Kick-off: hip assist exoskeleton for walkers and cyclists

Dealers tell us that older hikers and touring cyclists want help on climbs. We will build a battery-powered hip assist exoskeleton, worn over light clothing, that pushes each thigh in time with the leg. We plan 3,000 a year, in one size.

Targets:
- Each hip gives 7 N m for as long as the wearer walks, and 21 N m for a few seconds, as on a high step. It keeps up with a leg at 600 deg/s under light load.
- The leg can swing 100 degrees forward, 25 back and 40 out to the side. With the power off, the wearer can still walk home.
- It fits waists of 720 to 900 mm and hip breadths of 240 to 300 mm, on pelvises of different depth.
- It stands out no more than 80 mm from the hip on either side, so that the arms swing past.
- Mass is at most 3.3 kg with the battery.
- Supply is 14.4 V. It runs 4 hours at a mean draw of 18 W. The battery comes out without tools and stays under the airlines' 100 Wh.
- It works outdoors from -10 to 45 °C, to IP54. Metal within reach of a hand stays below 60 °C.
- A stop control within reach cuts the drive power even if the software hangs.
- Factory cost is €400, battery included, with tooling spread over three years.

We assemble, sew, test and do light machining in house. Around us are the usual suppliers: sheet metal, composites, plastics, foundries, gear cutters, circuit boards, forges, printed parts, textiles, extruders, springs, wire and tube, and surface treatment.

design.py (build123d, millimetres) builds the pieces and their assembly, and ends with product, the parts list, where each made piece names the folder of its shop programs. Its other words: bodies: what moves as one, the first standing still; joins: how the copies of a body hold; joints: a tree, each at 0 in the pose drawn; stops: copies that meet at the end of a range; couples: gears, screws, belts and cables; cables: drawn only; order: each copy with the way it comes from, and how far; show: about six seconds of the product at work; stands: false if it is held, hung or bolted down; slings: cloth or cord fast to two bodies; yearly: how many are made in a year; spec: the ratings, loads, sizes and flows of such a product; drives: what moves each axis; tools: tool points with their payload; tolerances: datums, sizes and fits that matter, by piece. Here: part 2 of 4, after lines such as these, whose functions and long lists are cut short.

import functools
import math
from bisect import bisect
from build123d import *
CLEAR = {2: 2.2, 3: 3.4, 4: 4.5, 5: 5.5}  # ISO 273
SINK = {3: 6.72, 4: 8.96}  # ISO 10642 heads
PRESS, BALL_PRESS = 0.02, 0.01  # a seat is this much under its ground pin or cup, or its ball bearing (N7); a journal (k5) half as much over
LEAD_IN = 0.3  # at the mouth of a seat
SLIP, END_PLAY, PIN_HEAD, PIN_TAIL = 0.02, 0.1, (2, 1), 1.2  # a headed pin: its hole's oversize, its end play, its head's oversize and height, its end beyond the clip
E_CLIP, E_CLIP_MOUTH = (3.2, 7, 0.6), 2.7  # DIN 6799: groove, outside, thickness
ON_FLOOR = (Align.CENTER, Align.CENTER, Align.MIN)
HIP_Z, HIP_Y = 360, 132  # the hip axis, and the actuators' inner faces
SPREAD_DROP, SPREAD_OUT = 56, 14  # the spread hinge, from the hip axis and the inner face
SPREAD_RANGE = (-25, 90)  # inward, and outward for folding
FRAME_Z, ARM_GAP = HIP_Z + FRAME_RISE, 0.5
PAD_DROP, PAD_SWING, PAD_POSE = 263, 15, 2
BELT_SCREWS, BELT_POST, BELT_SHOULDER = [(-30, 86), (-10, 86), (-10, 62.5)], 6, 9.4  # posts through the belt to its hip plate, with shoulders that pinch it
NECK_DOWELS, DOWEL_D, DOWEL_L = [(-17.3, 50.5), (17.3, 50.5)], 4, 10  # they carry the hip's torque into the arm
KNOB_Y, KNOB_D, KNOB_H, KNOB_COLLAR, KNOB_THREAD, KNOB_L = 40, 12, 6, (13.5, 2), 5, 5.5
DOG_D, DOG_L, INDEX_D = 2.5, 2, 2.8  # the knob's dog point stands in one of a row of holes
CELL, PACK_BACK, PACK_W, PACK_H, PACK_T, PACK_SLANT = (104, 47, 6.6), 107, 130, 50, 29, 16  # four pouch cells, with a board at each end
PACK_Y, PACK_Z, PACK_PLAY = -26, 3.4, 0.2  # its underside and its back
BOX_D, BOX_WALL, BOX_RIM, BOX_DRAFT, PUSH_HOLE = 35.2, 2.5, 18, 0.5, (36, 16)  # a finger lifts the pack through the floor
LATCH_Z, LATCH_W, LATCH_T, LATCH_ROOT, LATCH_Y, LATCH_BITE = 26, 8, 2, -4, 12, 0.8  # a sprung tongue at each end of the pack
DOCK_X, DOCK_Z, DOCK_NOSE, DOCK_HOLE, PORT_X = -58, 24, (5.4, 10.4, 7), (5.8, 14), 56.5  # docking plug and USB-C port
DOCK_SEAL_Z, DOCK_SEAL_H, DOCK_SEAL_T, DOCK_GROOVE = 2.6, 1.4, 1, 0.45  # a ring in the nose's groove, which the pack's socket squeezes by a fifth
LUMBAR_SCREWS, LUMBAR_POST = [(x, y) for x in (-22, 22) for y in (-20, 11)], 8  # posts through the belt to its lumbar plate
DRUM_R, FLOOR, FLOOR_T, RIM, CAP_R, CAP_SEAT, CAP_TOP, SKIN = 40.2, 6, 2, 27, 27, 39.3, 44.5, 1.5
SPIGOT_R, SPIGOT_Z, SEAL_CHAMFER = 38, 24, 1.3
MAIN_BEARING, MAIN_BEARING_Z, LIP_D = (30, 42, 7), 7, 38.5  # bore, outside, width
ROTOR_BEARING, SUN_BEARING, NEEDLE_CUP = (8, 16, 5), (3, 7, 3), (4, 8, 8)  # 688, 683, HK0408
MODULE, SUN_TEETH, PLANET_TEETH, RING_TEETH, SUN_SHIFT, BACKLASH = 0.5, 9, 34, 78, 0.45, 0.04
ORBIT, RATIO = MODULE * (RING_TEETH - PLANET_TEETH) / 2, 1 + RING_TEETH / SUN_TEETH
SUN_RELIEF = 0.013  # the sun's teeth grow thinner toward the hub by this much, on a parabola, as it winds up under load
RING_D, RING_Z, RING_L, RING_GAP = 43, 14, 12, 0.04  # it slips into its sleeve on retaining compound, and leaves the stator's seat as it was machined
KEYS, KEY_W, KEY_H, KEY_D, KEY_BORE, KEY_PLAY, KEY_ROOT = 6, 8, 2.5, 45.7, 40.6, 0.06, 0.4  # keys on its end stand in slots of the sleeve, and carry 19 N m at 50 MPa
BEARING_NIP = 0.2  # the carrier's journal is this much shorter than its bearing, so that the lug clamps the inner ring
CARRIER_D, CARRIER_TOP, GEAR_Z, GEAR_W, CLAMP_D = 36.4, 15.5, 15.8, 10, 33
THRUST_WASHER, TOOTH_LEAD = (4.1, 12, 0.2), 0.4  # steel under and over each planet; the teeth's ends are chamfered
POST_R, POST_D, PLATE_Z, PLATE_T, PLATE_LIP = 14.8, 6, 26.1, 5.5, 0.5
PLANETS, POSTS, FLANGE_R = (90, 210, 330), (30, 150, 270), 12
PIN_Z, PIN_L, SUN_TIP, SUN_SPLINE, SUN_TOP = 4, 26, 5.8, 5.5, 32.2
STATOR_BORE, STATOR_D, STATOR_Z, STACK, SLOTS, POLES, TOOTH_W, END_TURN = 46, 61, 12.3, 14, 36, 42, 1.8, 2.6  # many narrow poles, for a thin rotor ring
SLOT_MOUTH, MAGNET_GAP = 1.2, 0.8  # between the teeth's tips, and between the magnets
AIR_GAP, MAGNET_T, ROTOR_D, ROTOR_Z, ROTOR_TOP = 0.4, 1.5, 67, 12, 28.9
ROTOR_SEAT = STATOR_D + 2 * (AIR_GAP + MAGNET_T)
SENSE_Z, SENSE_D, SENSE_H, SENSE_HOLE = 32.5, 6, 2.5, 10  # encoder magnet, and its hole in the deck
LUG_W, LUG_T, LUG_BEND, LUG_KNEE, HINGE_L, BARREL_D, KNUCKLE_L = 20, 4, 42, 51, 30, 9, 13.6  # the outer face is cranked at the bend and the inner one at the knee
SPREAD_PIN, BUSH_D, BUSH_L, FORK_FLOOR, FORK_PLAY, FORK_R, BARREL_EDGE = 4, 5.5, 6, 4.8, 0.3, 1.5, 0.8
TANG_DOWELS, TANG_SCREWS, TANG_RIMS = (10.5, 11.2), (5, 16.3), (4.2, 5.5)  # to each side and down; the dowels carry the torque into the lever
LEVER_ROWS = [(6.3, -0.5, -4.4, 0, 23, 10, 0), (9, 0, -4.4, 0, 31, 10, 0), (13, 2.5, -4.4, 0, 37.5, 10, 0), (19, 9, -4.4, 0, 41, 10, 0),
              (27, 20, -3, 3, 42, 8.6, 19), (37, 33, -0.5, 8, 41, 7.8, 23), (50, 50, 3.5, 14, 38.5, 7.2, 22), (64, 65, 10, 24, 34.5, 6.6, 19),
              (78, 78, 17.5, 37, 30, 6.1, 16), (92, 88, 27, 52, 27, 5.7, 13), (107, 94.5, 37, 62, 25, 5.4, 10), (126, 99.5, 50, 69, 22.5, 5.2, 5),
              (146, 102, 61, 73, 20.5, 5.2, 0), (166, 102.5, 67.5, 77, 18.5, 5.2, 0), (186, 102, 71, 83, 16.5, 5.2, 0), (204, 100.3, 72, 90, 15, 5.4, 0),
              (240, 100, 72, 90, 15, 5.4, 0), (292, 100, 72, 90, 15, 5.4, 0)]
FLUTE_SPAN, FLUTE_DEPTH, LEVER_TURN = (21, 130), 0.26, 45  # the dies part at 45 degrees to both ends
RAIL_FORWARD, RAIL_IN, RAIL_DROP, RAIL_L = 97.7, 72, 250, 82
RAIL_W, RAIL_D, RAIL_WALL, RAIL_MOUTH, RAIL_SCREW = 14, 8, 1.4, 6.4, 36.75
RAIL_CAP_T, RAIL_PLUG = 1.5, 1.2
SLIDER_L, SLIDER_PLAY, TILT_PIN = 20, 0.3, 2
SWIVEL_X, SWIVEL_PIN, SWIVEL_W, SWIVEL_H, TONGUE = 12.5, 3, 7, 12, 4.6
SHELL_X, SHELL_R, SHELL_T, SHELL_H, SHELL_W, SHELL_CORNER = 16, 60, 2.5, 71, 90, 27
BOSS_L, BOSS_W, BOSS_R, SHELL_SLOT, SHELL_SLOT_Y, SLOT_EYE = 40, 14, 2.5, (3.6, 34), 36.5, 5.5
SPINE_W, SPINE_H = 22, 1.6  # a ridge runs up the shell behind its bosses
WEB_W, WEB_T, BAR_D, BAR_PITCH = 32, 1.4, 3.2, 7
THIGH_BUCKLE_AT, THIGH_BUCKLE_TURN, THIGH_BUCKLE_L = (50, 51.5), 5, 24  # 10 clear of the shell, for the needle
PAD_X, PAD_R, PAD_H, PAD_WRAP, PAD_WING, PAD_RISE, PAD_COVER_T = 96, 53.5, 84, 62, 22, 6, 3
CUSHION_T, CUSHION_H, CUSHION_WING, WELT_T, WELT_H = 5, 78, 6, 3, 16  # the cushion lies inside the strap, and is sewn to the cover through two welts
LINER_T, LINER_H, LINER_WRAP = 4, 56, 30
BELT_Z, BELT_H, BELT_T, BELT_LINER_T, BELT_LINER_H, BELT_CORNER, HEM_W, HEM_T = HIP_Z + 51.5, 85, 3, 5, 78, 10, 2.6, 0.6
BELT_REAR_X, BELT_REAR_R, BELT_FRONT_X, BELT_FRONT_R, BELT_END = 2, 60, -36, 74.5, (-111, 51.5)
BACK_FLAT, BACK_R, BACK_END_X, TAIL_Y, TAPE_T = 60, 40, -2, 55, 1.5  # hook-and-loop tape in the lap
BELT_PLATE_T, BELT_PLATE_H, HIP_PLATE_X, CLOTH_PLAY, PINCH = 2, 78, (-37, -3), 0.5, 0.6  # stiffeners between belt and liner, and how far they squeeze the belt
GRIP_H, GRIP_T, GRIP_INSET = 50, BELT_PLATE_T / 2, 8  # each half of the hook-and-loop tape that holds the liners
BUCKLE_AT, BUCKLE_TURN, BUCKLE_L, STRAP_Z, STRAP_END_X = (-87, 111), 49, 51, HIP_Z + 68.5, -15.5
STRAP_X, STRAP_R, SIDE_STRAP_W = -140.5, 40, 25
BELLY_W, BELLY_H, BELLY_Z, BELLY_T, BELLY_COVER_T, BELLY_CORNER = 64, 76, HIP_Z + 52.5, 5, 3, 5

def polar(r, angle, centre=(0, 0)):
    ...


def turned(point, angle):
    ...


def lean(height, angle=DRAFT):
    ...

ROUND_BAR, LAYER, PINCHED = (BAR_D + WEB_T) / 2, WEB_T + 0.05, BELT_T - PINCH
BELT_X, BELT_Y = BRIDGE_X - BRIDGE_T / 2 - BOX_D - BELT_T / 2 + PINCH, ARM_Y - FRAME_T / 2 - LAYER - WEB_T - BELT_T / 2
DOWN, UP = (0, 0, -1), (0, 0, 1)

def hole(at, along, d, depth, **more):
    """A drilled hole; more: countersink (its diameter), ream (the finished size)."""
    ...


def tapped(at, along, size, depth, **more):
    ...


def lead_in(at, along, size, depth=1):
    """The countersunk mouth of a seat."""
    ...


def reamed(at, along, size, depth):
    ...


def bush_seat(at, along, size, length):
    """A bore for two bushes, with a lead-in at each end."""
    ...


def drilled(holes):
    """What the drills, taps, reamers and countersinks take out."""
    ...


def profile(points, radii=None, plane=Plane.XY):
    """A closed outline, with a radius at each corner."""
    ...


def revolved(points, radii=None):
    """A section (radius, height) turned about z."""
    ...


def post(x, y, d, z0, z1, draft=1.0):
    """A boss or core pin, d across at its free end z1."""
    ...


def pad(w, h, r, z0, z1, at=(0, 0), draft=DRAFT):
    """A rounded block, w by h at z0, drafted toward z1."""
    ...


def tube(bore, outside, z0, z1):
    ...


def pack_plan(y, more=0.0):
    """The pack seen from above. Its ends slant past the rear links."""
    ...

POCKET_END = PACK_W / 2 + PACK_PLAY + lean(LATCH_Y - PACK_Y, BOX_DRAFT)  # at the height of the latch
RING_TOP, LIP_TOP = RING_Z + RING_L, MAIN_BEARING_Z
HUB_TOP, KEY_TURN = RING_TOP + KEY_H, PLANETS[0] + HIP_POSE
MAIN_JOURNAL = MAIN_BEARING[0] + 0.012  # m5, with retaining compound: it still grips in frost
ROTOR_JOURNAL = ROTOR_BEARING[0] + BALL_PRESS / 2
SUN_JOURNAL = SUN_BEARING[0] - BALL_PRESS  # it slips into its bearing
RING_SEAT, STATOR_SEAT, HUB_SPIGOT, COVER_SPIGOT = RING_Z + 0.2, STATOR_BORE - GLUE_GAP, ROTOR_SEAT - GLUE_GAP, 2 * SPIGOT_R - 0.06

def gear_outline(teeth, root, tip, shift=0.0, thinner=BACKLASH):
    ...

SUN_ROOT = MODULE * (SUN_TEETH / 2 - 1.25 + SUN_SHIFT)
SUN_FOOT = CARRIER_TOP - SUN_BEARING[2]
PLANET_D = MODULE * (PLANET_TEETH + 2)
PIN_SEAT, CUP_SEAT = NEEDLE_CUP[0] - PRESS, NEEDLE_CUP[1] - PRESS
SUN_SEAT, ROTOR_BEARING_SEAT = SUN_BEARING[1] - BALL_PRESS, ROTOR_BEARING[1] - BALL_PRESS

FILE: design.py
RING_GAPS = (RING_TEETH, MODULE * (RING_TEETH / 2 - 1), MODULE * (RING_TEETH / 2 + 1.25), 0, -BACKLASH)
HUB_FOOT, HUB_SEAT = PLATE_Z + PLATE_LIP, ROTOR_TOP - 2
SPLINE = (SUN_TEETH, SUN_ROOT + 0.1, (SUN_SPLINE - PRESS) / 2, SUN_SHIFT, SUN_RELIEF)
SUN_LEAD = [(GEAR_Z + t * GEAR_W, BACKLASH + SUN_RELIEF * t * t) for t in (0, 0.5, 1)]  # how much thinner the teeth are along the face


def sun_blank():
    """The points of the sun's turned and ground outline."""
    r, tip, spline = SUN_JOURNAL / 2, SUN_TIP / 2, SUN_SPLINE / 2
    return [(0, SUN_FOOT), (r - LEAD_IN, SUN_FOOT), (r, SUN_FOOT + LEAD_IN), (r, GEAR_Z), (tip - TOOTH_LEAD, GEAR_Z), (tip, GEAR_Z + TOOTH_LEAD), (tip, HUB_FOOT),
            (spline, HUB_FOOT), (spline, SUN_TOP - LEAD_IN), (spline - LEAD_IN, SUN_TOP), (0, SUN_TOP)]


def make_sun_gear():
    """Its teeth run on as a spline. Their ground tips are pressed into the rotor hub, up to a shoulder, and centre it.
    The relief evens out the load along the face: the flanks see about 1250 MPa at the rated torque, and 2150 at the peak."""
    with BuildPart() as sun:
        loft([Pos(0, 0, z) * gear_outline(SUN_TEETH, SUN_ROOT, SUN_TIP / 2 + 0.02, SUN_SHIFT, thinner) for z, thinner in ((SUN_FOOT, BACKLASH), *SUN_LEAD[1:], (SUN_TOP, SUN_LEAD[-1][1]))], ruled=True)
        add(revolved(sun_blank()), mode=Mode.INTERSECT)
    return sun.part


def make_planet_gear():
    tip, seat = PLANET_D / 2, CUP_SEAT / 2
    with BuildPart() as planet:
        extrude(gear_outline(PLANET_TEETH, tip - 2.25 * MODULE, tip), GEAR_W)
        add(revolved([(tip - TOOTH_LEAD, 0), (tip + 1, 0), (tip + 1, TOOTH_LEAD + 1)]), mode=Mode.SUBTRACT)
        add(revolved([(0, 0), (seat + LEAD_IN, 0), (seat, LEAD_IN), (seat, GEAR_W), (0, GEAR_W)]), mode=Mode.SUBTRACT)
    return planet.part


def make_ring_gear():
    r, bore, under = (RING_D - RING_GAP) / 2, KEY_BORE / 2, RING_TOP + KEY_ROOT
    with BuildPart() as ring:
        add(revolved([(0, RING_Z), (r - 0.4, RING_Z), (r, RING_Z + 0.8), (r, RING_TOP), (0, RING_TOP)]))
        extrude(gear_outline(*RING_GAPS), RING_TOP + 1, mode=Mode.SUBTRACT)
        with BuildPart():  # the keys are what the mill leaves of a collar
            add(revolved([(bore, RING_TOP - 1), (r, RING_TOP - 1), (r, under), (KEY_D / 2, under), (KEY_D / 2, HUB_TOP), (bore, HUB_TOP)], [0, 0, KEY_ROOT]))
            with BuildSketch(Plane.XY.offset(RING_TOP)):
                with PolarLocations(r, KEYS):
                    Rectangle(KEY_W, KEY_W - KEY_PLAY)
            extrude(amount=KEY_H, mode=Mode.INTERSECT)
    return ring.part


FLANGE_SCREWS = [polar(FLANGE_R, 60 * k) for k in range(6)]
CARRIER_FOOT = MAIN_BEARING_Z + BEARING_NIP
CARRIER_HOLES = [tapped((x, y, CARRIER_FOOT), UP, 3, CARRIER_TOP - CARRIER_FOOT + 1.1) for x, y in FLANGE_SCREWS]
PIN_HOLES = [reamed((*polar(ORBIT, a), CARRIER_TOP), DOWN, PIN_SEAT, CARRIER_TOP - CARRIER_FOOT + 1) for a in PLANETS]  # the pins are pressed down to a stop in the jig
POST_THREAD = 5.5


def make_planet_carrier():
    hub, shoulder = MAIN_JOURNAL / 2, MAIN_BEARING_Z + MAIN_BEARING[2]
    with BuildPart() as carrier:
        add(revolved([(0, CARRIER_FOOT), (hub - 0.4, CARRIER_FOOT), (hub, CARRIER_FOOT + 0.4), (hub, shoulder), (CLAMP_D / 2, shoulder), (CLAMP_D / 2, shoulder + 0.3),
                      (CARRIER_D / 2, shoulder + 0.3), (CARRIER_D / 2, CARRIER_TOP), (0, CARRIER_TOP)]))
        with Locations(*[(*polar(POST_R, a), CARRIER_TOP) for a in POSTS]):
            Cylinder(POST_D / 2, PLATE_Z - CARRIER_TOP, align=ON_FLOOR)
        with Locations((0, 0, SUN_FOOT)):  # the seat of the sun's bearing, and room under the sun's tip
            Cylinder(SUN_SEAT / 2, SUN_BEARING[2], align=ON_FLOOR, mode=Mode.SUBTRACT)
            Cylinder(2.5, 2, mode=Mode.SUBTRACT)
        chamfer(carrier.edges(Select.LAST).group_by(Axis.Z)[-1], LEAD_IN)
        add(drilled(CARRIER_HOLES + PIN_HOLES + [tapped((*polar(POST_R, a), PLATE_Z), DOWN, 2, POST_THREAD) for a in POSTS]), mode=Mode.SUBTRACT)
    return carrier.part


PLATE_TOP, PLATE_HEADS = PLATE_Z + PLATE_T, (4.2, 2)
PLATE_BORE, PIN_FIT = ROTOR_BEARING[1] - 2.4, NEEDLE_CUP[0] + 0.02
PLATE_PIN_HOLES = [hole((*polar(ORBIT, a), PLATE_TOP), DOWN, NEEDLE_CUP[0] - 0.2, PLATE_T + 1, ream=PIN_FIT) for a in PLANETS]
PLATE_LEAD_INS = [lead_in((*polar(ORBIT, a), PLATE_Z), UP, PIN_FIT) for a in PLANETS]


def make_carrier_plate():
    seat = ROTOR_BEARING_SEAT / 2
    with BuildPart() as plate:
        add(revolved([(PLATE_BORE / 2, PLATE_Z), (CARRIER_D / 2, PLATE_Z), (CARRIER_D / 2, PLATE_TOP), (seat + 0.3, PLATE_TOP), (seat, PLATE_TOP - 0.3), (seat, PLATE_Z + PLATE_LIP), (PLATE_BORE / 2, PLATE_Z + PLATE_LIP)]))
        add(drilled(PLATE_PIN_HOLES + PLATE_LEAD_INS), mode=Mode.SUBTRACT)
        with Locations(*[(*polar(POST_R, a), PLATE_TOP) for a in POSTS]):
            CounterBoreHole(CLEAR[2] / 2, PLATE_HEADS[0] / 2, PLATE_HEADS[1])
    return plate.part


SUN_TURN = PLANETS[0] + 180 / SUN_TEETH  # the sun and its hub stand so, in mesh
VENTS, VENT_D = [polar(POST_R, a - SUN_TURN) for a in POSTS], 4.5  # the plate's screws go in through them


@functools.cache
def rotor_hub_casting():
    """The dies part at the flange that lies on the rotor ring. Both seats keep a cast lead-in."""
    seat, spigot, web, low, thick, boss = ROTOR_SEAT / 2, ROTOR_BEARING[0] / 2, PLATE_TOP + 0.5, STATOR_Z + STACK + END_TURN + 0.7, 1.4, SENSE_Z + SENSE_H - 0.3
    with BuildPart() as hub:
        add(revolved([(0, HUB_FOOT), (spigot - LEAD_IN, HUB_FOOT), (spigot + 0.25, HUB_FOOT + 0.55), (spigot + 0.45, PLATE_TOP - 0.3), (5, PLATE_TOP - 0.3), (5.1, web), (18.9, web), (21.2, low),
                      (30.8, low - 0.1), (30.9, HUB_SEAT), (seat - LEAD_IN, HUB_SEAT), (seat + 0.25, HUB_SEAT + 0.55), (seat + 0.3, ROTOR_TOP), (ROTOR_D / 2, ROTOR_TOP), (ROTOR_D / 2 - 0.05, ROTOR_TOP + 1),
                      (ROTOR_D / 2 - 1, low + thick - 0.1), (21.9, low + thick), (19.6, web + thick), (4.4, web + thick), (4.3, boss), (SENSE_D / 2 + 0.15, boss), (SENSE_D / 2 + 0.05, SENSE_Z), (0, SENSE_Z)]))
    return hub.part


def make_rotor_hub():
    with BuildPart() as hub:
        add(rotor_hub_casting())
        add(tube(ROTOR_JOURNAL, 14, HUB_FOOT - 1, PLATE_TOP), mode=Mode.SUBTRACT)
        add(tube(HUB_SPIGOT, ROTOR_D + 2, HUB_SEAT - 1, ROTOR_TOP), mode=Mode.SUBTRACT)
        extrude(gear_outline(*SPLINE), SENSE_Z + 1, mode=Mode.SUBTRACT)
        with Locations(*VENTS):
            Cylinder(VENT_D / 2, CAP_TOP, align=ON_FLOOR, mode=Mode.SUBTRACT)
    return hub.part


LUG_SLOPE = math.degrees(math.atan2(SPREAD_OUT - SKIN - LUG_T / 2, SPREAD_DROP - LUG_BEND))
LUG_PINS = [polar(ORBIT, a) for a in PLANETS]
LUG_SCREW_HOLES = [hole((x, y, SKIN), UP, CLEAR[3], 6, countersink=SINK[3]) for x, y in FLANGE_SCREWS]
LUG_PIN_HOLES = [hole((x, y, SKIN), UP, NEEDLE_CUP[0] - 0.2, 6.5, ream=PIN_FIT) for x, y in LUG_PINS]
LUG_LEAD_INS = [lead_in((x, y, MAIN_BEARING_Z), DOWN, PIN_FIT) for x, y in LUG_PINS]
LUG_BORE = bush_seat((-HINGE_L / 2, -SPREAD_DROP, SPREAD_OUT), (1, 0, 0), BUSH_D, HINGE_L)


def lug_section(over=0.0):
    """The lug seen along the spread hinge (y, z); over: stock beyond the disc."""
    pin, knee, face = (-SPREAD_DROP, SPREAD_OUT), (-LUG_KNEE, SKIN), SKIN + LUG_T
    above = polar(LUG_T / 2 + 0.25, 90 - LUG_SLOPE, pin)
    bend = (above[0] + (above[1] - face) / math.tan(math.radians(LUG_SLOPE)), face)
    under = polar(BARREL_D / 2, math.degrees(math.atan2(knee[1] - pin[1], knee[0] - pin[0]) - math.acos(BARREL_D / 2 / math.dist(knee, pin))), pin)  # the inner face runs onto the barrel
    points = [(CLAMP_D / 2 + over, SKIN), (CLAMP_D / 2 + over, MAIN_BEARING_Z), (-CLAMP_D / 2 - over, MAIN_BEARING_Z), (-CLAMP_D / 2 - over - 0.5, face), bend, above, under, knee]
    with BuildSketch() as section:
        add(profile(points, [0, 0, 0, 0, 4, 0, 0, 6]))
        with Locations(pin):
            Circle(BARREL_D / 2)
    return section.sketch


def lug_outline(fork=True):
    """The lug seen along the hip axis."""
    end, flare = -SPREAD_DROP - BARREL_D / 2 - 1, -SPREAD_DROP + FORK_FLOOR
    half = [(LUG_W / 2, -5), (LUG_W / 2, -LUG_BEND - 1), (HINGE_L / 2, flare - 0.5), (HINGE_L / 2, end)]
    with BuildSketch() as outline:
        add(profile(half + [(-x, y) for x, y in half[::-1]], [0, 8, 2, 0, 0, 2, 8, 0]))
        Circle(CLAMP_D / 2)
        fillet(outline.vertices().filter_by(lambda v: -CLAMP_D / 2 < v.Y < -LUG_W / 2), 3.5)
        if fork:
            with Locations((0, flare)):
                RectangleRounded(KNUCKLE_L + FORK_PLAY, 2 * BARREL_D, FORK_R, align=(Align.CENTER, Align.MAX), mode=Mode.SUBTRACT)
    return outline.sketch


def make_output_lug():
    with BuildPart() as lug:
        extrude(Plane.YZ * lug_section(1), CLAMP_D, both=True)
        extrude(lug_outline(), CAP_TOP, dir=UP, mode=Mode.INTERSECT)
        add(tube(CLAMP_D, CLAMP_D + 12, SKIN + LUG_T, MAIN_BEARING_Z), mode=Mode.SUBTRACT)  # the boss clamps the bearing, and carries the sensor's ring
        add(drilled([*LUG_SCREW_HOLES, *LUG_PIN_HOLES, *LUG_LEAD_INS, *LUG_BORE]), mode=Mode.SUBTRACT)
    return lug.part


# ---- Leg

DOWEL_POINTS, SCREW_POINTS = ([(way * aside, -drop) for way in (-1, 1)] for aside, drop in (TANG_DOWELS, TANG_SCREWS))
TANG_FOOT = TANG_SCREWS[1] + TANG_RIMS[1]
KNUCKLE_SEAT = reamed((0, 0, KNUCKLE_L / 2), DOWN, SPREAD_PIN + SLIP, KNUCKLE_L + 1.5)  # the pin has a head and a clip: a press would split the hard barrel
KNUCKLE_DOWEL_HOLES = [reamed((0, y, z), (-1, 0, 0), DOWEL_D + 0.03, BARREL_D / 2 + 1.5) for z, y in DOWEL_POINTS]
KNUCKLE_SCREW_HOLES = [hole((-BARREL_D / 2, y, z), (1, 0, 0), CLEAR[4], BARREL_D / 2 + 1, countersink=SINK[4]) for z, y in SCREW_POINTS]


@functools.cache
def knuckle_moulding():
    """Its pin lies along z, x points outward and y up. Two heels meet the floor of the lug's fork at the ends of the spread."""
    r, edge = BARREL_D / 2, (LUG_T / 2 + 0.25) / math.cos(math.radians(LUG_SLOPE)) - lean(FORK_FLOOR, LUG_SLOPE)
    outer = [turned(polar(s, 90 + LUG_SLOPE, (edge, FORK_FLOOR)), -SPREAD_RANGE[1]) for s in (-0.6, 1.2)]
    inner = [turned((x, FORK_FLOOR + more), -SPREAD_RANGE[0]) for x, more in ((-1.2, -0.6), (-3.5, 0))]
    with BuildPart() as knuckle:
        Cylinder(r, KNUCKLE_L)
        chamfer(knuckle.edges().filter_by(GeomType.CIRCLE), BARREL_EDGE)  # barrel and heels clear the round root of the fork
        with BuildSketch():
            add(profile([(0, 0), (r - 1, -2.7), *outer[::-1]]))
            add(profile([(0, 0), *inner, (-r, 0)]))
        extrude(amount=KNUCKLE_L / 2 - FORK_R, both=True)
        with BuildSketch():
            Rectangle(r, TANG_DOWELS[1], align=(Align.MAX, Align.MAX))
        extrude(amount=KNUCKLE_L / 2, both=True)
        with BuildSketch(Plane.YZ):
            for points, rim in zip((DOWEL_POINTS, SCREW_POINTS), TANG_RIMS):
                with Locations((points[0][1], 0)):
                    SlotCenterToCenter(2 * points[1][0], 2 * rim, rotation=90)
        extrude(amount=-r)
        Cylinder(SPREAD_PIN / 2 - 0.25, KNUCKLE_L, mode=Mode.SUBTRACT)
    return knuckle.part


def make_hinge_knuckle():
    with BuildPart() as knuckle:
        add(knuckle_moulding())
        add(drilled([KNUCKLE_SEAT, *KNUCKLE_DOWEL_HOLES, *KNUCKLE_SCREW_HOLES]), mode=Mode.SUBTRACT)
    return knuckle.part


def lever_row(drop):
    """The lever's sizes at a drop, on curves through LEVER_ROWS that don't overshoot."""
    k = min(max(bisect([row[0] for row in LEVER_ROWS], drop) - 1, 0), len(LEVER_ROWS) - 2)
    rate = lambda i, c: (LEVER_ROWS[i + 1][c] - LEVER_ROWS[i][c]) / (LEVER_ROWS[i + 1][0] - LEVER_ROWS[i][0])

    def slope(i, c):
        p, q = rate(max(i - 1, 0), c), rate(min(i, len(LEVER_ROWS) - 2), c)
        return 2 * p * q / (p + q) if p * q > 0 else 0

    a, b = LEVER_ROWS[k], LEVER_ROWS[k + 1]
    h = b[0] - a[0]
    t = (drop - a[0]) / h
    return [(1 + 2 * t) * (1 - t) ** 2 * a[c] + t * (1 - t) ** 2 * h * slope(k, c) + t * t * (3 - 2 * t) * b[c] + t * t * (t - 1) * h * slope(k + 1, c) for c in range(1, 7)]


IN_DIES = Rot(0, LEVER_TURN, 0)  # from (rearward, up, outward) into the dies, which close along z
LEVER_DROPS = [6.3, 7.5, 9, 11, 13.5, 16.5, 20, 24.5, 30, *range(37, 206, 8), 216, 232, 252, 273, 292]


def lever_plane(drop):
    """The level section at a drop: x runs across the blade to its rear edge, y into it from its outer face."""
    forward, inward, twist = lever_row(drop)[:3]
    c, s = polar(1, twist)
    return IN_DIES * Plane((-forward, -drop, -inward), x_dir=(c, 0, s), z_dir=(0, 1, 0)).location


def in_dies(point):
    return tuple((IN_DIES * Pos(*point)).position)


LEVER_HOLES = [*[tapped(in_dies((x, y, 0)), in_dies(UP), 4, 6.5) for x, y in SCREW_POINTS],
               *[reamed(in_dies((x, y, 0)), in_dies(UP), DOWEL_D - PRESS, DOWEL_L - BARREL_D / 2 + 0.5) for x, y in DOWEL_POINTS],
               *[tapped(in_dies((-RAIL_FORWARD, -RAIL_DROP + y, -RAIL_IN)), in_dies((-1, 0, 0)), 3, 6.5) for y in (-RAIL_SCREW, RAIL_SCREW)]]


@functools.cache
def lever_forging():
    first, last = FLUTE_SPAN
    with BuildPart() as lever:
        for drop in LEVER_DROPS:
            with BuildSketch(Plane(lever_plane(drop))):
                SlotOverall(*lever_row(drop)[3:5])
        loft()
        for drop, way in ((LEVER_DROPS[0], 1), (LEVER_DROPS[-1], -1)):  # each end is a low roof, for draft
            wide, thick = lever_row(drop)[3:5]
            for rise, ridge in ((0, thick), (way * lean(thick / 2, 4.5), 0.4)):
                with BuildSketch(Plane(lever_plane(drop)).offset(rise)):
                    SlotOverall(wide - thick + ridge, ridge)
            loft(ruled=True)
        for way in (1, -1):  # a long flute in each face
            for drop in (first, first + 1.5, first + 4, first + 8, *range(first + 14, last, 8), last):
                thick, wide = lever_row(drop)[4], max(lever_row(max(drop, first + 8))[5], 4)
                ends = min(1, math.sqrt((drop - first) / 9), (last - drop) / 30)
                wide, deep = wide * max(min(1, math.sqrt((drop - first) / 9)), 0.25), FLUTE_DEPTH * thick * ends - 0.2 * (1 - ends)
                with BuildSketch(Plane(lever_plane(drop))):
                    with BuildLine():
                        edge = [(x, way * (thick / 2 + 0.5)) for x in (-wide / 2 - 1, wide / 2 + 1)]
                        ThreePointArc(edge[0], (0, way * (thick / 2 - deep)), edge[1])
                        Line(*edge)
                    make_face()
            loft(mode=Mode.SUBTRACT)
        with Locations(IN_DIES * Pos(0, -TANG_FOOT - 0.5, 0)):  # the seats of the knuckle and the rail
            Box(80, 30, 5, align=(Align.CENTER, Align.MIN, Align.MAX), mode=Mode.SUBTRACT)
        with Locations(IN_DIES * Pos(-RAIL_FORWARD, -RAIL_DROP + RAIL_L / 2 + RAIL_CAP_T + 0.5, -RAIL_IN)):
            Box(5, 100, 30, align=(Align.MIN, Align.MAX, Align.CENTER), mode=Mode.SUBTRACT)
    return lever.part


def make_left_lever():
    with BuildPart() as lever:
        add(lever_forging())
        add(drilled(LEVER_HOLES), mode=Mode.SUBTRACT)
    return lever.part


def make_right_lever():
    with BuildPart() as lever:
        add(make_left_lever())
        mirror(about=Plane.YZ, mode=Mode.REPLACE)
    return lever.part


# Rail, slider, swivel and cuff: x points at the thigh from the tilt pin, z runs up the rail.
RAIL_HOLES = [hole((RAIL_WALL - RAIL_D / 2, 0, z), (-1, 0, 0), CLEAR[3], RAIL_WALL + 1) for z in (-RAIL_SCREW, RAIL_SCREW)]
CHANNEL = (RAIL_D - 2 * RAIL_WALL, RAIL_W - 2 * RAIL_WALL)


def rail_section():
    with BuildSketch() as section:
        RectangleRounded(RAIL_D, RAIL_W, 0.8)
        Rectangle(*CHANNEL, mode=Mode.SUBTRACT)
        Rectangle(RAIL_D, RAIL_MOUTH, align=(Align.MIN, Align.CENTER), mode=Mode.SUBTRACT)
    return section.sketch


def make_pad_rail():
    with BuildPart() as rail:
        extrude(rail_section(), RAIL_L / 2, both=True)
        add(drilled(RAIL_HOLES), mode=Mode.SUBTRACT)
    return rail.part


def make_rail_cap():
    """It shuts the top of the rail, on which it lies at z = 0."""
    with BuildPart() as cap:
        add(pad(RAIL_D - 0.4, RAIL_W - 0.2, 0.8, 0, RAIL_CAP_T, draft=3))
        fillet(cap.faces().sort_by(Axis.Z)[-1].edges(), 0.6)
        add(pad(CHANNEL[0] - 0.1, CHANNEL[1] - 0.1, 0.5, 0, -RAIL_PLUG))
    return cap.part


SLIDER_SECTION = (CHANNEL[0] - SLIDER_PLAY, CHANNEL[1] - SLIDER_PLAY)
SLIDER_HOLES = [hole((0, SLIDER_SECTION[1] / 2, 0), (0, -1, 0), TILT_PIN + 0.1, SLIDER_SECTION[1] + 1)]


@functools.cache
def slider_moulding():
    thick, wide = SLIDER_SECTION
    with BuildPart() as slider:
        for way in (1, -1):
            add(Plane.YZ * pad(wide, SLIDER_L, 1.2, 0, way * thick / 2, draft=0.7))
        for way in (1, -1):  # the window for the swivel's tongue, and two that core the ends
            add([Plane.YZ * pad(w, h, 0.8, 0, way * thick, (0, z), -1) for w, h, z in ((TONGUE + 0.4, 7.4, 0), (6, 2.6, 6.8), (6, 2.6, -6.8))], mode=Mode.SUBTRACT)
    return slider.part


def make_pad_slider():
    with BuildPart() as slider:
        add(slider_moulding())
        add(drilled(SLIDER_HOLES), mode=Mode.SUBTRACT)
    return slider.part


SWIVEL_HOLES = [hole((0, TONGUE / 2, 0), (0, -1, 0), TILT_PIN + 0.1, TONGUE + 1), hole((SWIVEL_X, 0, SWIVEL_H / 2), DOWN, SWIVEL_PIN + 0.1, SWIVEL_H + 1)]


@functools.cache
def swivel_casting():
    """The corners of its nose meet the shell at the ends of the swivel."""
    half, reach = SWIVEL_W / 2, SHELL_X - SWIVEL_X
    corner = turned((reach + 0.06, half - 0.8), PAD_SWING)
    plan = [(-half, -half), (corner[0], -corner[1]), (reach - 0.25, -0.7), (reach - 0.25, 0.7), corner, (-half, half)]
    with BuildPart() as swivel:
        loft([Pos(SWIVEL_X, 0, z) * profile([(x * f, y * f) for x, y in plan], [1.5, 0, 0, 0, 0, 1.5]) for z, f in ((-SWIVEL_H / 2, 0.97), (0, 1), (SWIVEL_H / 2, 0.97))], ruled=True)
        with BuildSketch(Plane.XZ):
            with Locations((SWIVEL_X / 2 - 1, 0)):
                SlotCenterToCenter(SWIVEL_X - 2, TONGUE)
        extrude(amount=TONGUE / 2, both=True)
        add([post(SWIVEL_X, 0, SWIVEL_PIN - 0.6, way * SWIVEL_H, 0, 1.5) for way in (1, -1)], mode=Mode.SUBTRACT)
    return swivel.part


def make_pad_swivel():
    with BuildPart() as swivel:
        add(swivel_casting())
        add(drilled(SWIVEL_HOLES), mode=Mode.SUBTRACT)
    return swivel.part


SHELL_CENTRE = SHELL_X + SHELL_R
SHELL_HOLES = [hole((SWIVEL_X, 0, way * BOSS_L / 2), (0, 0, -way), SWIVEL_PIN, BOSS_L / 2 - 4) for way in (1, -1)]
BOSS_X = (RAIL_D / 2 + BOSS_R + (BOSS_L / 2 - BOSS_R) * math.sin(math.radians(PAD_SWING))) / math.cos(math.radians(PAD_SWING)) - BOSS_R  # its ends meet the rail at full tilt


@functools.cache
def shell_moulding():
    """One long boss, with a pocket for the swivel, stands on the spine. Each slot for the webbing ends in two eyes."""
    lug, foot = (BOSS_L - SWIVEL_H - 0.4) / 2, SHELL_X + 1
    with BuildPart() as shell:
        add(Plane.YZ * pad(BOSS_W, BOSS_L, BOSS_R + 1, foot, BOSS_X, draft=1))
        fillet(shell.faces().sort_by(Axis.X)[0].edges(), BOSS_R)
        for z, wide, high in ((1 - SHELL_H / 2, SPINE_W / 2, 0.1), (-BOSS_L / 2, SPINE_W, SPINE_H), (BOSS_L / 2, SPINE_W, SPINE_H), (SHELL_H / 2 - 1, SPINE_W / 2, 0.1)):
            with BuildSketch(Plane.XY.offset(z)):
                with BuildLine():
                    ends = [(SHELL_CENTRE - math.sqrt(SHELL_R ** 2 - (wide / 2) ** 2) + 0.1, y) for y in (-wide / 2, wide / 2)]
                    ThreePointArc(ends[0], (SHELL_X - high, 0), ends[1])
                    Line(*ends)
                make_face()
        loft(ruled=True)
        add(Plane.YZ * pad(BOSS_W - 2 * SHELL_T, SWIVEL_H + 0.4, 0.5, foot, BOSS_X - 1, draft=-1), mode=Mode.SUBTRACT)
        with Locations((SHELL_CENTRE, 0)):
            Cylinder(SHELL_R, 2 * SHELL_H)
            Cylinder(SHELL_R - SHELL_T, 2 * SHELL_H, mode=Mode.SUBTRACT)
        add(Plane.YZ * pad(SHELL_W, SHELL_H, SHELL_CORNER, SHELL_X + 26, 0, draft=0.7), mode=Mode.INTERSECT)
        add([Plane.YZ * pad(BOSS_W - 2 * SHELL_T, lug - 2 * SHELL_T, 1.2, SHELL_X + 4, BOSS_X + 2.4, (0, way * (BOSS_L - lug) / 2), 1) for way in (1, -1)], mode=Mode.SUBTRACT)
        for y in (-SHELL_SLOT_Y, SHELL_SLOT_Y):
            add(Plane.YZ * pad(*SHELL_SLOT, 1.5, SHELL_X + 20, SHELL_X, (y, 0), -1), mode=Mode.SUBTRACT)
            add([Plane.YZ * post(y, way * (SHELL_SLOT[1] / 2 - 1), SLOT_EYE, SHELL_X, SHELL_X + 20) for way in (1, -1)], mode=Mode.SUBTRACT)
    return shell.part


def make_thigh_shell():
    with BuildPart() as shell:
        add(shell_moulding())
        add(drilled(SHELL_HOLES), mode=Mode.SUBTRACT)
    return shell.part


# ---- Belt, straps and pads: flat blanks that stand upright along a path in the x-y plane

def threaded(wheels):
    """The path from a point round circles to a point. wheels: (x, y, radius), positive where the path turns left.
    It gives each straight as (start, heading, length) and each bend as (centre, radius, angle)."""
    straights = []
    for (x0, y0, r0), (x1, y1, r1) in zip(wheels, wheels[1:]):
        apart = math.hypot(x1 - x0, y1 - y0)
        heading = math.degrees(math.atan2(y1 - y0, x1 - x0) - math.asin((r1 - r0) / apart))
        straights.append((polar(r0, heading - 90, (x0, y0)), heading, math.sqrt(apart ** 2 - (r1 - r0) ** 2)))
    bends = [((x, y), r, math.copysign(math.copysign(1, r) * (b[1] - a[1]) % 360, r)) for (x, y, r), a, b in zip(wheels[1:], straights, straights[1:])]
    return straights, bends


def straight_at(straights, x, y):
    """The straight on which a point lies, and how far along it."""
    places = [turned((x - start[0], y - start[1]), -heading) for start, heading, _ in straights]
    return next((k, along) for k, (along, off) in enumerate(places) if abs(off) < 0.01 and 0 < along < straights[k][2])


def shortened(wheels, by):
    """The same path with both ends drawn back."""
    straights = threaded(wheels)[0]
    return [(*polar(by, straights[0][1], wheels[0][:2]), 0), *wheels[1:-1], (*polar(-by, straights[-1][1], wheels[-1][:2]), 0)]


def both_sides(wheels):
    """A path that starts at -y, with its mirror image."""
    return wheels + [(x, -y, r) for x, y, r in (wheels if wheels[-1][1] else wheels[:-1])[::-1]]


def band(wheels, thick, high, corner=0, holes=()):
    """holes: (x, y, z, d), each in one of the straights."""
    straights, bends = threaded(wheels)
    ends = [(straights[0][0], straights[0][1]), (polar(straights[-1][2], straights[-1][1], straights[-1][0]), straights[-1][1] + 180)]
    with BuildPart() as part:
        with BuildSketch():
            with BuildLine():
                for off in (-thick / 2, thick / 2):
                    for start, heading, length in straights:
                        Line(polar(off, heading - 90, start), polar(length, heading, polar(off, heading - 90, start)))
                    for (centre, r, angle), (_, heading, _) in zip(bends, straights):
                        ThreePointArc(*[polar(r + off, heading - 90 + angle * k / 2, centre) for k in range(3)])
                for point, heading in ends:
                    Line(polar(thick / 2, heading - 90, point), polar(thick / 2, heading + 90, point))
            make_face()
        extrude(amount=high / 2, both=True)
        for point, heading in ends if corner else ():
            with BuildSketch(Plane((*point, 0), x_dir=(*polar(1, heading), 0), z_dir=(*polar(1, heading - 90), 0))):
                Rectangle(2 * corner, high + 2)
                RectangleRounded(4 * corner, high, corner, align=(Align.MIN, Align.CENTER), mode=Mode.SUBTRACT)
                Rectangle(corner, high - 2 * corner, align=(Align.MAX, Align.CENTER), mode=Mode.SUBTRACT)
            extrude(amount=thick / 2 + 1, both=True, mode=Mode.SUBTRACT)
        for x, y, z, d in holes:
            with Locations(Plane((x, y, z), z_dir=(*polar(1, straights[straight_at(straights, x, y)[0]][1] + 90), 0))):
                Cylinder(d / 2, 2 * thick, mode=Mode.SUBTRACT)
    return part.part

def hem(wheels, thick, high, corner, **_):
    """Tape folded over the edge of a band, all round it."""
    with BuildPart() as tape:
        add(band(shortened(wheels, -HEM_T), thick + 2 * HEM_T, high + 2 * HEM_T, corner + HEM_T))
        add(band(wheels, thick, high, corner), mode=Mode.SUBTRACT)
        add(band(shortened(wheels, HEM_W - HEM_T), thick + 4 * HEM_T, high - 2 * (HEM_W - HEM_T), corner - HEM_W + HEM_T), mode=Mode.SUBTRACT)
    return tape.part


# The belt's paths are given for the left side, from the front. LAP: how far the back lies inside the wings; UNDER: a liner inside its belt.
FRONT_BEND, REAR_BEND, BACK_BEND = (BELT_FRONT_X, BELT_FRONT_R - BELT_Y), (BELT_REAR_X, BELT_REAR_R - BELT_Y), (BELT_X - BACK_R, -BACK_FLAT / 2)
LAP, UNDER = BELT_T + TAPE_T, (BELT_T + BELT_LINER_T) / 2 + BELT_PLATE_T


def tail_end(inset):
    """Where a wing ends, beside the battery box."""
    start, heading, _ = threaded([(*REAR_BEND, BELT_REAR_R), (*BACK_BEND, BACK_R + LAP)])[0][0]
    return (*polar(inset, heading + 90, polar((-TAIL_Y - start[1]) / math.sin(math.radians(heading)), heading, start)), 0)


def wing_path():
    return [(BELT_END[0], -BELT_END[1], 0), (*FRONT_BEND, BELT_FRONT_R), (*REAR_BEND, BELT_REAR_R), tail_end(0)]


def inside(wheels, by):
    """A path that runs beside another, to its left."""
    straights = threaded(wheels)[0]
    return [(*polar(by, straights[0][1] + 90, wheels[0][:2]), 0), *[(x, y, r - by) for x, y, r in wheels[1:-1]], (*polar(by, straights[-1][1] + 90, wheels[-1][:2]), 0)]


def wing_front(inset, end):
    """The wing from inset behind its front end, round its bend to a point."""
    return [shortened(wing_path(), inset)[0], wing_path()[1], (*end, 0)]


def back_path():
    return both_sides([(BACK_END_X, LAP - BELT_Y, 0), (*REAR_BEND, BELT_REAR_R - LAP), (*BACK_BEND, BACK_R)])


def off_bend(centre, r, angle):
    """A point just past where a path leaves its bend."""
    return polar(2, angle + 90, polar(r, angle, centre))


def grip_paths(layer):
    """The tapes on a wing, and on one side of the back from its lap, each as far as its plate. layer: 0 for the hooks, 1 for the loops."""
    wing = wing_front(GRIP_INSET, off_bend(FRONT_BEND, BELT_FRONT_R, -95))
    back = [(*threaded(back_path())[0][1][0], 0), back_path()[2], (*off_bend(BACK_BEND, BACK_R, -6), 0)]
    return [inside(path, BELT_T / 2 + (layer + 0.5) * GRIP_T) for path in (wing, back)]


def tape_path():
    """The lap is 100 long, and 40 with the slide fully out."""
    return shortened([(BACK_END_X - HEM_W - 1.5, LAP / 2 - BELT_Y, 0), (*REAR_BEND, BELT_REAR_R - LAP / 2), tail_end(LAP / 2)], HEM_W + 1.5)


def through_buckle(at, heading, length, hand):
    """Webbing from its tail: under an adjuster's last bar, round the middle one, and back over the tail, which its pull nips on that bar.
    hand: 1 if the wearer is to the left."""
    middle, last = polar(length, heading, at), polar(length + BAR_PITCH, heading, at)
    return [(*last, hand * ROUND_BAR), (*middle, -hand * ROUND_BAR), (*last, -hand * (ROUND_BAR + LAYER))]


def front_strap_path():
    """The tails cross behind the belly cover, and one is folded back. Let out, they add 240 mm, and the wings 120: a girth of 650 to 1010."""
    left, right = ((STRAP_X + STRAP_R, way * BELLY_W / 2) for way in (-1, 1))
    inner_left, inner_right = ((STRAP_X + SLEEVE - WEB_T + INNER_BEND[0], way * INNER_BEND[1], -INNER_BEND[0]) for way in (-1, 1))
    buckle, fold = through_buckle(*WAIST_BUCKLE, BUCKLE_L, -1), STRAP_X + LAYER + FOLD_R
    return [(*polar(2, 90 - TAIL_ARC, polar(STRAP_R, 180 - TAIL_ARC, right)), 0), (*right, STRAP_R), (*left, STRAP_R), *buckle, inner_left, inner_right,
            *[(x, -y, r) for x, y, r in buckle[::-1]], (*right, STRAP_R - LAYER), (fold, left[1] + 1, FOLD_R), (fold + FOLD_R, right[1], 0)]


def thigh_strap_path():
    """Its middle is tacked to the cushion. Both tails slide between it and the cover; let out, they add 150 mm to the cuff."""
    r = PAD_R - (PAD_COVER_T + WEB_T) / 2
    tail = polar(2, 84, polar(r, -6, (PAD_X, 0)))
    return both_sides([(*tail, 0), (PAD_X, 0, -r), *through_buckle(*THIGH_BUCKLE, THIGH_BUCKLE_L, 1), (PAD_X, 0, r - LAYER)])


WAIST_BUCKLE = ((BUCKLE_AT[0], -BUCKLE_AT[1]), 180 - BUCKLE_TURN)
THIGH_BUCKLE = ((THIGH_BUCKLE_AT[0], -THIGH_BUCKLE_AT[1]), -THIGH_BUCKLE_TURN)
FOLD_R, TAIL_ARC, INNER_BEND = 1.5 * WEB_T + 0.1, 28, (22, 42.5)  # the tightest fold in webbing; how far a tail follows the strap round its bend; radius and place of the strap's own bends
SLEEVE = 2 * LAYER + 2 * FOLD_R + WEB_T  # the room that they take


def side_strap_path():
    """Folded round the buckle's bar; both ends are box-stitched to the wing over 38 mm, behind the arm."""
    under = (BELT_T + WEB_T) / 2
    return [(STRAP_END_X, -BELT_Y - under, 0), (*FRONT_BEND, -BELT_FRONT_R - under), (*WAIST_BUCKLE[0], ROUND_BAR), (*FRONT_BEND, BELT_FRONT_R + under + LAYER), (STRAP_END_X, -BELT_Y - under - LAYER, 0)]


def belly_cover_path():
    """Seen from the side, with x to the rear and y up: its ends are turned back and sewn to the pad."""
    r, front, half = 1.5 * BELLY_COVER_T, -(WEB_T + BELLY_COVER_T) / 2, (BELLY_H - BELLY_COVER_T) / 2
    return both_sides([(SLEEVE - WEB_T / 2, -half, 0), (front + r, r - half, -r)])


def loop_path():
    """It goes round the shell's end bar and twice round the buckle's first bar. Its ends lap by 1.5 widths, and two bar tacks go through all four layers between the bars."""
    at = THIGH_BUCKLE[0]
    bar = polar(SHELL_R - SHELL_T / 2, 180 + math.degrees(math.asin((SHELL_SLOT_Y + 3) / (SHELL_R - SHELL_T / 2))), (SHELL_CENTRE, 0))
    heading = math.degrees(math.atan2(at[1] - bar[1], at[0] - bar[0]))
    beside = lambda off: polar(off, heading - 90, bar)
    return [(*beside(ROUND_BAR), 0), (*at, ROUND_BAR), (*polar(LAYER / 2, heading - 90, bar), ROUND_BAR + LAYER / 2), (*at, ROUND_BAR + LAYER), (*beside(-ROUND_BAR - LAYER), 0)]


def wrap_path(centre, r, toward, wrap, wing):
    """An arc about a point on the x axis, with a straight wing at each end."""
    start = toward - wrap
    return [(*polar(wing, start - 90, polar(r, start, (centre, 0))), 0), (centre, 0, r), (*polar(wing, toward + wrap + 90, polar(r, toward + wrap, (centre, 0))), 0)]


BANDS = {
    "waist_belt": dict(wheels=back_path(), thick=BELT_T, high=BELT_H, holes=[(BELT_X, x, y + FRAME_Z - BELT_Z, LUMBAR_POST + CLOTH_PLAY) for x, y in LUMBAR_SCREWS]),
    "belt_liner": dict(wheels=inside(back_path(), UNDER), thick=BELT_LINER_T, high=BELT_LINER_H),
    "left_wing": dict(wheels=wing_path(), thick=BELT_T, high=BELT_H, corner=BELT_CORNER, holes=[(x, -BELT_Y, y + HIP_Z - BELT_Z, BELT_POST + CLOTH_PLAY) for x, y in BELT_SCREWS]),
    "wing_liner": dict(wheels=inside(wing_front(HEM_W + 1, (HIP_PLATE_X[1], -BELT_Y)), UNDER), thick=BELT_LINER_T, high=BELT_LINER_H, corner=BELT_CORNER - HEM_W - 1),
    "belly_cover": dict(wheels=belly_cover_path(), thick=BELLY_COVER_T, high=BELLY_W),
    "front_strap": dict(wheels=front_strap_path(), thick=WEB_T, high=WEB_W),
    "side_strap": dict(wheels=side_strap_path(), thick=WEB_T, high=SIDE_STRAP_W),
    "thigh_strap": dict(wheels=thigh_strap_path(), thick=WEB_T, high=WEB_W),
    "buckle_loop": dict(wheels=loop_path(), thick=WEB_T, high=WEB_W),
    "thigh_pad_cover": dict(wheels=wrap_path(PAD_X, PAD_R, 0, PAD_WRAP, PAD_WING), thick=PAD_COVER_T, high=PAD_H, corner=PAD_WING - 1),
    "thigh_pad_welt": dict(wheels=wrap_path(PAD_X, PAD_R - (PAD_COVER_T + WELT_T) / 2, 0, PAD_WRAP, 1), thick=WELT_T, high=WELT_H),
    "thigh_pad": dict(wheels=wrap_path(PAD_X, PAD_R - (PAD_COVER_T + CUSHION_T) / 2 - WEB_T - LAYER, 0, PAD_WRAP, CUSHION_WING), thick=CUSHION_T, high=CUSHION_H, corner=CUSHION_WING - 1),
    "shell_liner": dict(wheels=wrap_path(SHELL_CENTRE, SHELL_R - SHELL_T - LINER_T / 2, 180, LINER_WRAP, 2), thick=LINER_T, high=LINER_H),
}
BANDS["right_wing"] = {**BANDS["left_wing"], "holes": [(x, y, -z, d) for x, y, z, d in BANDS["left_wing"]["holes"]]}  # it is turned over


def make_waist_belt():
    return band(**BANDS["waist_belt"])


def make_belt_liner():
    return band(**BANDS["belt_liner"])


def make_left_wing():
    return band(**BANDS["left_wing"])


def make_right_wing():
    return band(**BANDS["right_wing"])


def make_wing_liner():
    return band(**BANDS["wing_liner"])


def make_front_strap():
    return band(**BANDS["front_strap"])


def make_side_strap():
    return band(**BANDS["side_strap"])


def make_thigh_strap():
    return band(**BANDS["thigh_strap"])


def make_buckle_loop():
    return band(**BANDS["buckle_loop"])


def make_thigh_pad():
    return band(**BANDS["thigh_pad"])


def make_thigh_pad_cover():
    return band(**BANDS["thigh_pad_cover"])


def make_thigh_pad_welt():
    return band(**BANDS["thigh_pad_welt"])


def make_shell_liner():
    return band(**BANDS["shell_liner"])


def make_belly_cover():
    return band(**BANDS["belly_cover"])


def make_belly_pad():
    with BuildPart() as patch:
        with BuildSketch():
            RectangleRounded(BELLY_W, BELLY_H, BELLY_CORNER)
        extrude(amount=BELLY_T)
    return patch.part


# Each stiffener is bonded to the belt over its whole face, which takes the motors' 240 N at 0.12 MPa, so the belt's holes carry nothing.
# It is screwed to its posts, and squeezes the belt by a fifth against their shoulders or the box. Its face on the belt is z = 0. The hip plate has holes for both hands.
HIP_PLATE_MIDDLE, STIFFENER_CORNER = sum(HIP_PLATE_X) / 2, 6
STIFFENERS = {"hip_plate": dict(wide=HIP_PLATE_X[1] - HIP_PLATE_X[0], window=(18, 34, -14), screws=sorted({(way * (x - HIP_PLATE_MIDDLE), y + HIP_Z - BELT_Z) for x, y in BELT_SCREWS for way in (-1, 1)})),
              "lumbar_plate": dict(wide=BACK_FLAT, window=(28, 58, 0), screws=[(x, y + FRAME_Z - BELT_Z) for x, y in LUMBAR_SCREWS])}


def stiffener_holes(screws):
    return [hole((x, y, BELT_PLATE_T), DOWN, CLEAR[3], BELT_PLATE_T + 0.5, countersink=SINK[3]) for x, y in screws]


def stiffener(wide, window, screws):
    """window: width, height, and the height of its middle."""
    with BuildPart() as plate:
        with BuildSketch():
            RectangleRounded(wide, BELT_PLATE_H, STIFFENER_CORNER)
            with Locations((0, window[2])):
                RectangleRounded(*window[:2], STIFFENER_CORNER, mode=Mode.SUBTRACT)
        extrude(amount=BELT_PLATE_T)
        add(drilled(stiffener_holes(screws)), mode=Mode.SUBTRACT)
    return plate.part


def make_hip_plate():
    return stiffener(**STIFFENERS["hip_plate"])


def make_lumbar_plate():
    return stiffener(**STIFFENERS["lumbar_plate"])


# ---- Bought parts

def make_screw(kind, d, length):
    """The origin is where the head bears (a countersunk head: its top); the shank points to -z."""
    r, tip = d / 2, [(0, -length), (0.4 * d, -length), (d / 2, 0.1 * d - length)]
    heads = {"cap": [(r, 0), ({2: 1.9, 3: 2.75}.get(d, 0), 0), ({2: 1.9, 3: 2.75}.get(d, 0), d), (0, d)],
             "button": [(r, 0), (0.95 * d, 0), (0.95 * d, 0.08 * d), (0.8 * d, 0.3 * d), (0.4 * d, 0.55 * d), (0, 0.55 * d)],
             "sunk": [(r, -0.62 * d), (1.12 * d, 0), (0, 0)],
             "pan": [(r, 0), (0.95 * d, 0), (0.95 * d, 0.45 * d), (0.6 * d, 0.8 * d), (0, 0.8 * d)]}
    top = heads[kind][-1][1]
    with BuildPart() as screw:
        add(revolved(tip + heads[kind]))
        with BuildSketch(Plane.XY.offset(top)):
            RegularPolygon((0.8 if kind == "cap" else 0.63) * r, 6, major_radius=False)
        extrude(amount=-0.4 * d, mode=Mode.SUBTRACT)
    return screw.part


def make_pin(d, length):
    c = d / 10
    return revolved([(0, 0), (d / 2 - c, 0), (d / 2, c), (d / 2, length - c), (d / 2 - c, length), (0, length)])


def make_headed_pin(d, grip):
    """Its head bears at z = 0; the groove for its clip lies beyond the grip."""
    r, (more, high), (groove, _, thick) = d / 2, PIN_HEAD, E_CLIP
    near = -grip - END_PLAY
    far = near - thick - 0.05
    end = far - PIN_TAIL
    return revolved([(0, high), (r + more / 2, high), (r + more / 2, 0), (r, 0), (r, near), (groove / 2, near), (groove / 2, far), (r, far), (r, end + 0.5), (r - 0.5, end), (0, end)], [0, 0.8 * high])


def make_e_clip():
    """Its mouth opens toward +x."""
    groove, outside, thick = E_CLIP
    with BuildPart() as clip:
        with BuildSketch():
            Circle(outside / 2)
            Circle(groove / 2, mode=Mode.SUBTRACT)
            Rectangle(outside, E_CLIP_MOUTH, align=(Align.MIN, Align.CENTER), mode=Mode.SUBTRACT)
        extrude(amount=thick)
    return clip.part


def make_knurled_pin(d, length, knurl):
    with BuildPart() as pin:
        add(make_pin(d, length))
        add(revolved([(0, 0.4), (d / 2 + 0.045, 0.4), (d / 2 + 0.045, knurl), (0, knurl)]))
    return pin.part


def make_bearing_ring(size, outer):
    bore, outside, width = size
    split = bore + (outside - bore) / 3
    return tube(split + 0.4, outside, 0, width) if outer else tube(bore, split, 0, width)


def make_output_bearing_ring(outer):
    (bore, outside, width), ball = MAIN_BEARING, 1.5
    p, c = (bore + outside) / 4, width / 2
    if outer:
        return revolved([(p + 0.9, 0), (outside / 2, 0), (outside / 2, width), (p + 0.9, width), (p + 0.9, c + 0.8), (p + ball + 0.1, c), (p + 0.9, c - 0.8)])
    return revolved([(bore / 2, 0), (p - 0.9, 0), (p - 0.9, 0.4), (p + 0.8, 0.4), (p + 0.8, c - 0.8), (p + ball, c), (p + 0.8, c + 0.8), (p + 0.8, width - 0.4), (p - 0.9, width - 0.4), (p - 0.9, width), (bore / 2, width)])


def make_needle_cup():
    bore, outside, width = NEEDLE_CUP
    return revolved([(bore / 2 + 0.3, 0), (outside / 2, 0), (outside / 2, width), (bore / 2 + 0.3, width), (bore / 2 + 0.02, width - 0.7), (bore / 2 + 0.02, 0.7)])


def make_stator():
    """A stack of insulated 0.2 mm laminations."""
    with BuildPart() as stator:
        with BuildSketch(Plane.XY.offset(STATOR_Z)):
            Circle(STATOR_D / 2)
            Circle(STATOR_D / 2 - 0.8, mode=Mode.SUBTRACT)
            with PolarLocations(STATOR_D / 2, SLOTS, 180 / SLOTS):
                Rectangle(3, SLOT_MOUTH, mode=Mode.SUBTRACT)
            with PolarLocations(STATOR_BORE / 2 + 4.1, SLOTS):
                Rectangle(6, TOOTH_W)
            Circle(STATOR_BORE / 2 + 1.8)
            Circle(STATOR_BORE / 2, mode=Mode.SUBTRACT)
        extrude(amount=STACK)
    return stator.part


def make_winding():
    """Each coil fills its half of two slots, 1.3 by 4.6 a side. It loses 9 to 12 W at the rated torque, and about 100 at the peak."""
    r0, r1 = STATOR_BORE / 2 + 1.9, STATOR_D / 2 - 1
    with BuildPart() as coil:
        for r in (r0, r1):
            with BuildSketch(Plane.YZ.offset(r)):
                with Locations((0, STATOR_Z + STACK / 2)):
                    RectangleRounded(2 * r * math.tan(math.pi / SLOTS) - 0.4, STACK + 2 * END_TURN, 1.8)
        loft(ruled=True)
        with Locations((r0, 0, STATOR_Z)):
            Box(STATOR_D, TOOTH_W, STACK, align=ON_FLOOR, mode=Mode.SUBTRACT)
    with BuildPart() as winding:
        with PolarLocations(0, SLOTS):
            add(coil.part)
        add(tube(2 * r0 + 2, 2 * r0 + 5, STATOR_Z - END_TURN - 0.5, STATOR_Z - END_TURN + 0.5))  # the star point and the links between coils
    return winding.part


def make_rotor_ring():
    with BuildPart() as rotor:
        add(tube(STATOR_D + 2 * AIR_GAP, ROTOR_SEAT + 0.2, STATOR_Z, STATOR_Z + STACK))
        with Locations((0, 0, STATOR_Z)):
            with PolarLocations(ROTOR_SEAT / 2, POLES):
                Box(5, MAGNET_GAP, STACK, align=ON_FLOOR, mode=Mode.SUBTRACT)
        add(tube(ROTOR_SEAT, ROTOR_D, ROTOR_Z, ROTOR_TOP))
    return rotor.part


def make_disc(d, high):
    with BuildPart() as disc:
        Cylinder(d / 2, high, align=ON_FLOOR)
    return disc.part


def make_block(*size):
    with BuildPart() as block:
        Box(*size, align=ON_FLOOR)
    return block.part


def make_o_ring():
    with BuildPart() as ring:
        Torus(SPIGOT_R + 0.42, 0.5)
    return ring.part


def make_width_knob(length):
    """Its shoulder presses the bar at z = 0, and its dog point stands in the hole below."""
    r, head, dog, collar, step = KNOB_THREAD / 2, KNOB_D / 2, DOG_D / 2, KNOB_COLLAR[0] / 2, length + KNOB_COLLAR[1]
    with BuildPart() as knob:
        add(revolved([(0, -DOG_L), (dog - 0.4, -DOG_L), (dog, 0.4 - DOG_L), (dog, 0), (r - 0.2, 0), (r, 0.2), (r, length), (collar, length), (collar, step - 0.4), (collar - 0.4, step),
                      (head, step), (head, length + KNOB_H - 0.6), (head - 0.6, length + KNOB_H), (0, length + KNOB_H)]))
        with Locations((0, 0, step)):
            with PolarLocations(head + 0.2, 18):
                Cylinder(0.6, KNOB_H, align=ON_FLOOR, mode=Mode.SUBTRACT)
    return knob.part


PACK_TOP = PACK_Y + PACK_H
PORT = Plane((PORT_X, PACK_TOP, DOCK_Z), x_dir=(0, 0, 1), z_dir=(0, 1, 0)).location
DOCK = Plane((DOCK_X, PACK_Y, DOCK_Z), x_dir=(1, 0, 0), z_dir=(0, 1, 0)).location


def make_battery():
    """A sealed pack, where it lies in its box. Its cells fill the middle; the socket and protection board are at one end, the charger at the other.
    Finger and thumb squeeze its two tongues to lift it out."""
    end, gap, reach = PACK_W / 2, 2.2, POCKET_END + LATCH_BITE
    with BuildPart() as pack:
        extrude(pack_plan(PACK_Y), PACK_H, dir=(0, 1, 0))
        chamfer(pack.faces().sort_by(Axis.Y)[0].edges(), 0.8)
        for way in (-1, 1):
            with Locations((way * (end - LATCH_T - gap), LATCH_ROOT, LATCH_Z)):
                Box(2 * (LATCH_T + gap), PACK_H, LATCH_W + 1.6, align=(Align.MIN if way > 0 else Align.MAX, Align.MIN, Align.CENTER), mode=Mode.SUBTRACT)
            tongue = [(end - LATCH_T, LATCH_ROOT), (end, LATCH_ROOT), (end, LATCH_Y - 5), (reach, LATCH_Y - 1), (reach, LATCH_Y - 0.2), (end, LATCH_Y - 0.2), (end, PACK_TOP), (end - LATCH_T, PACK_TOP)]
            extrude(Pos(0, 0, LATCH_Z) * profile([(way * x, y) for x, y in tongue]), LATCH_W / 2, both=True)
        add(DOCK * pad(DOCK_NOSE[0] + 0.4, DOCK_NOSE[1] + 0.4, 1, DOCK_NOSE[2] + 0.5, -1, draft=-2), mode=Mode.SUBTRACT)
        add(DOCK * pad(DOCK_HOLE[0] + 0.4, DOCK_HOLE[1] + 1.6, 0.5, 2, -1, draft=0), mode=Mode.SUBTRACT)
        with BuildSketch(Plane(PORT)):  # USB-C socket
            SlotOverall(8.4, 2.6)
        extrude(amount=-7, mode=Mode.SUBTRACT)
    return pack.part


def make_dock_seal():
    with BuildPart() as seal:
        with BuildSketch(Plane.XY.offset(DOCK_SEAL_Z)):
            for more, mode in ((DOCK_SEAL_T - DOCK_GROOVE, Mode.ADD), (-DOCK_GROOVE, Mode.SUBTRACT)):
                RectangleRounded(DOCK_NOSE[0] + 2 * more, DOCK_NOSE[1] + 2 * more, 1 + more, mode=mode)
        extrude(amount=DOCK_SEAL_H)
        chamfer(seal.faces().sort_by(Axis.Z)[-1].outer_wire().edges(), 0.4)
    return seal.part


def make_battery_dock():
    """It snaps into the box's floor from below, whose upper face is z = 0; the pack slides down onto its nose."""
    half, under = DOCK_HOLE[1] / 2, -BOX_WALL
    with BuildPart() as dock:
        add(pad(DOCK_HOLE[0] + 3, DOCK_HOLE[1] + 3, 1.5, under, under - 6, draft=3))
        add(pad(*DOCK_NOSE[:2], 1, under, DOCK_NOSE[2], draft=0))
        chamfer(dock.faces().sort_by(Axis.Z)[-1].edges(), 0.8)
        add(make_dock_seal(), mode=Mode.SUBTRACT)
        for way in (-1, 1):
            with Locations((0, way * (half - 0.6), under)):
                Box(4.8, 2.4, 8, mode=Mode.SUBTRACT)
            arm = [(half - 0.9, under - 4), (half - 0.1, under - 4), (half - 0.1, 0.05), (half + 0.4, 0.05), (half - 0.3, 1.6), (half - 0.9, 1.6)]
            extrude(profile([(way * y, z) for y, z in arm], plane=Plane.YZ), 2, both=True)
    return dock.part


def make_port_bung():
    """It shuts the charging port."""
    with BuildPart() as bung:
        add(pad(12, 5.5, 2, 0, 0.8, draft=10))
        with BuildSketch():
            SlotOverall(8.4, 2.6)
        extrude(amount=-3)
    return bung.part
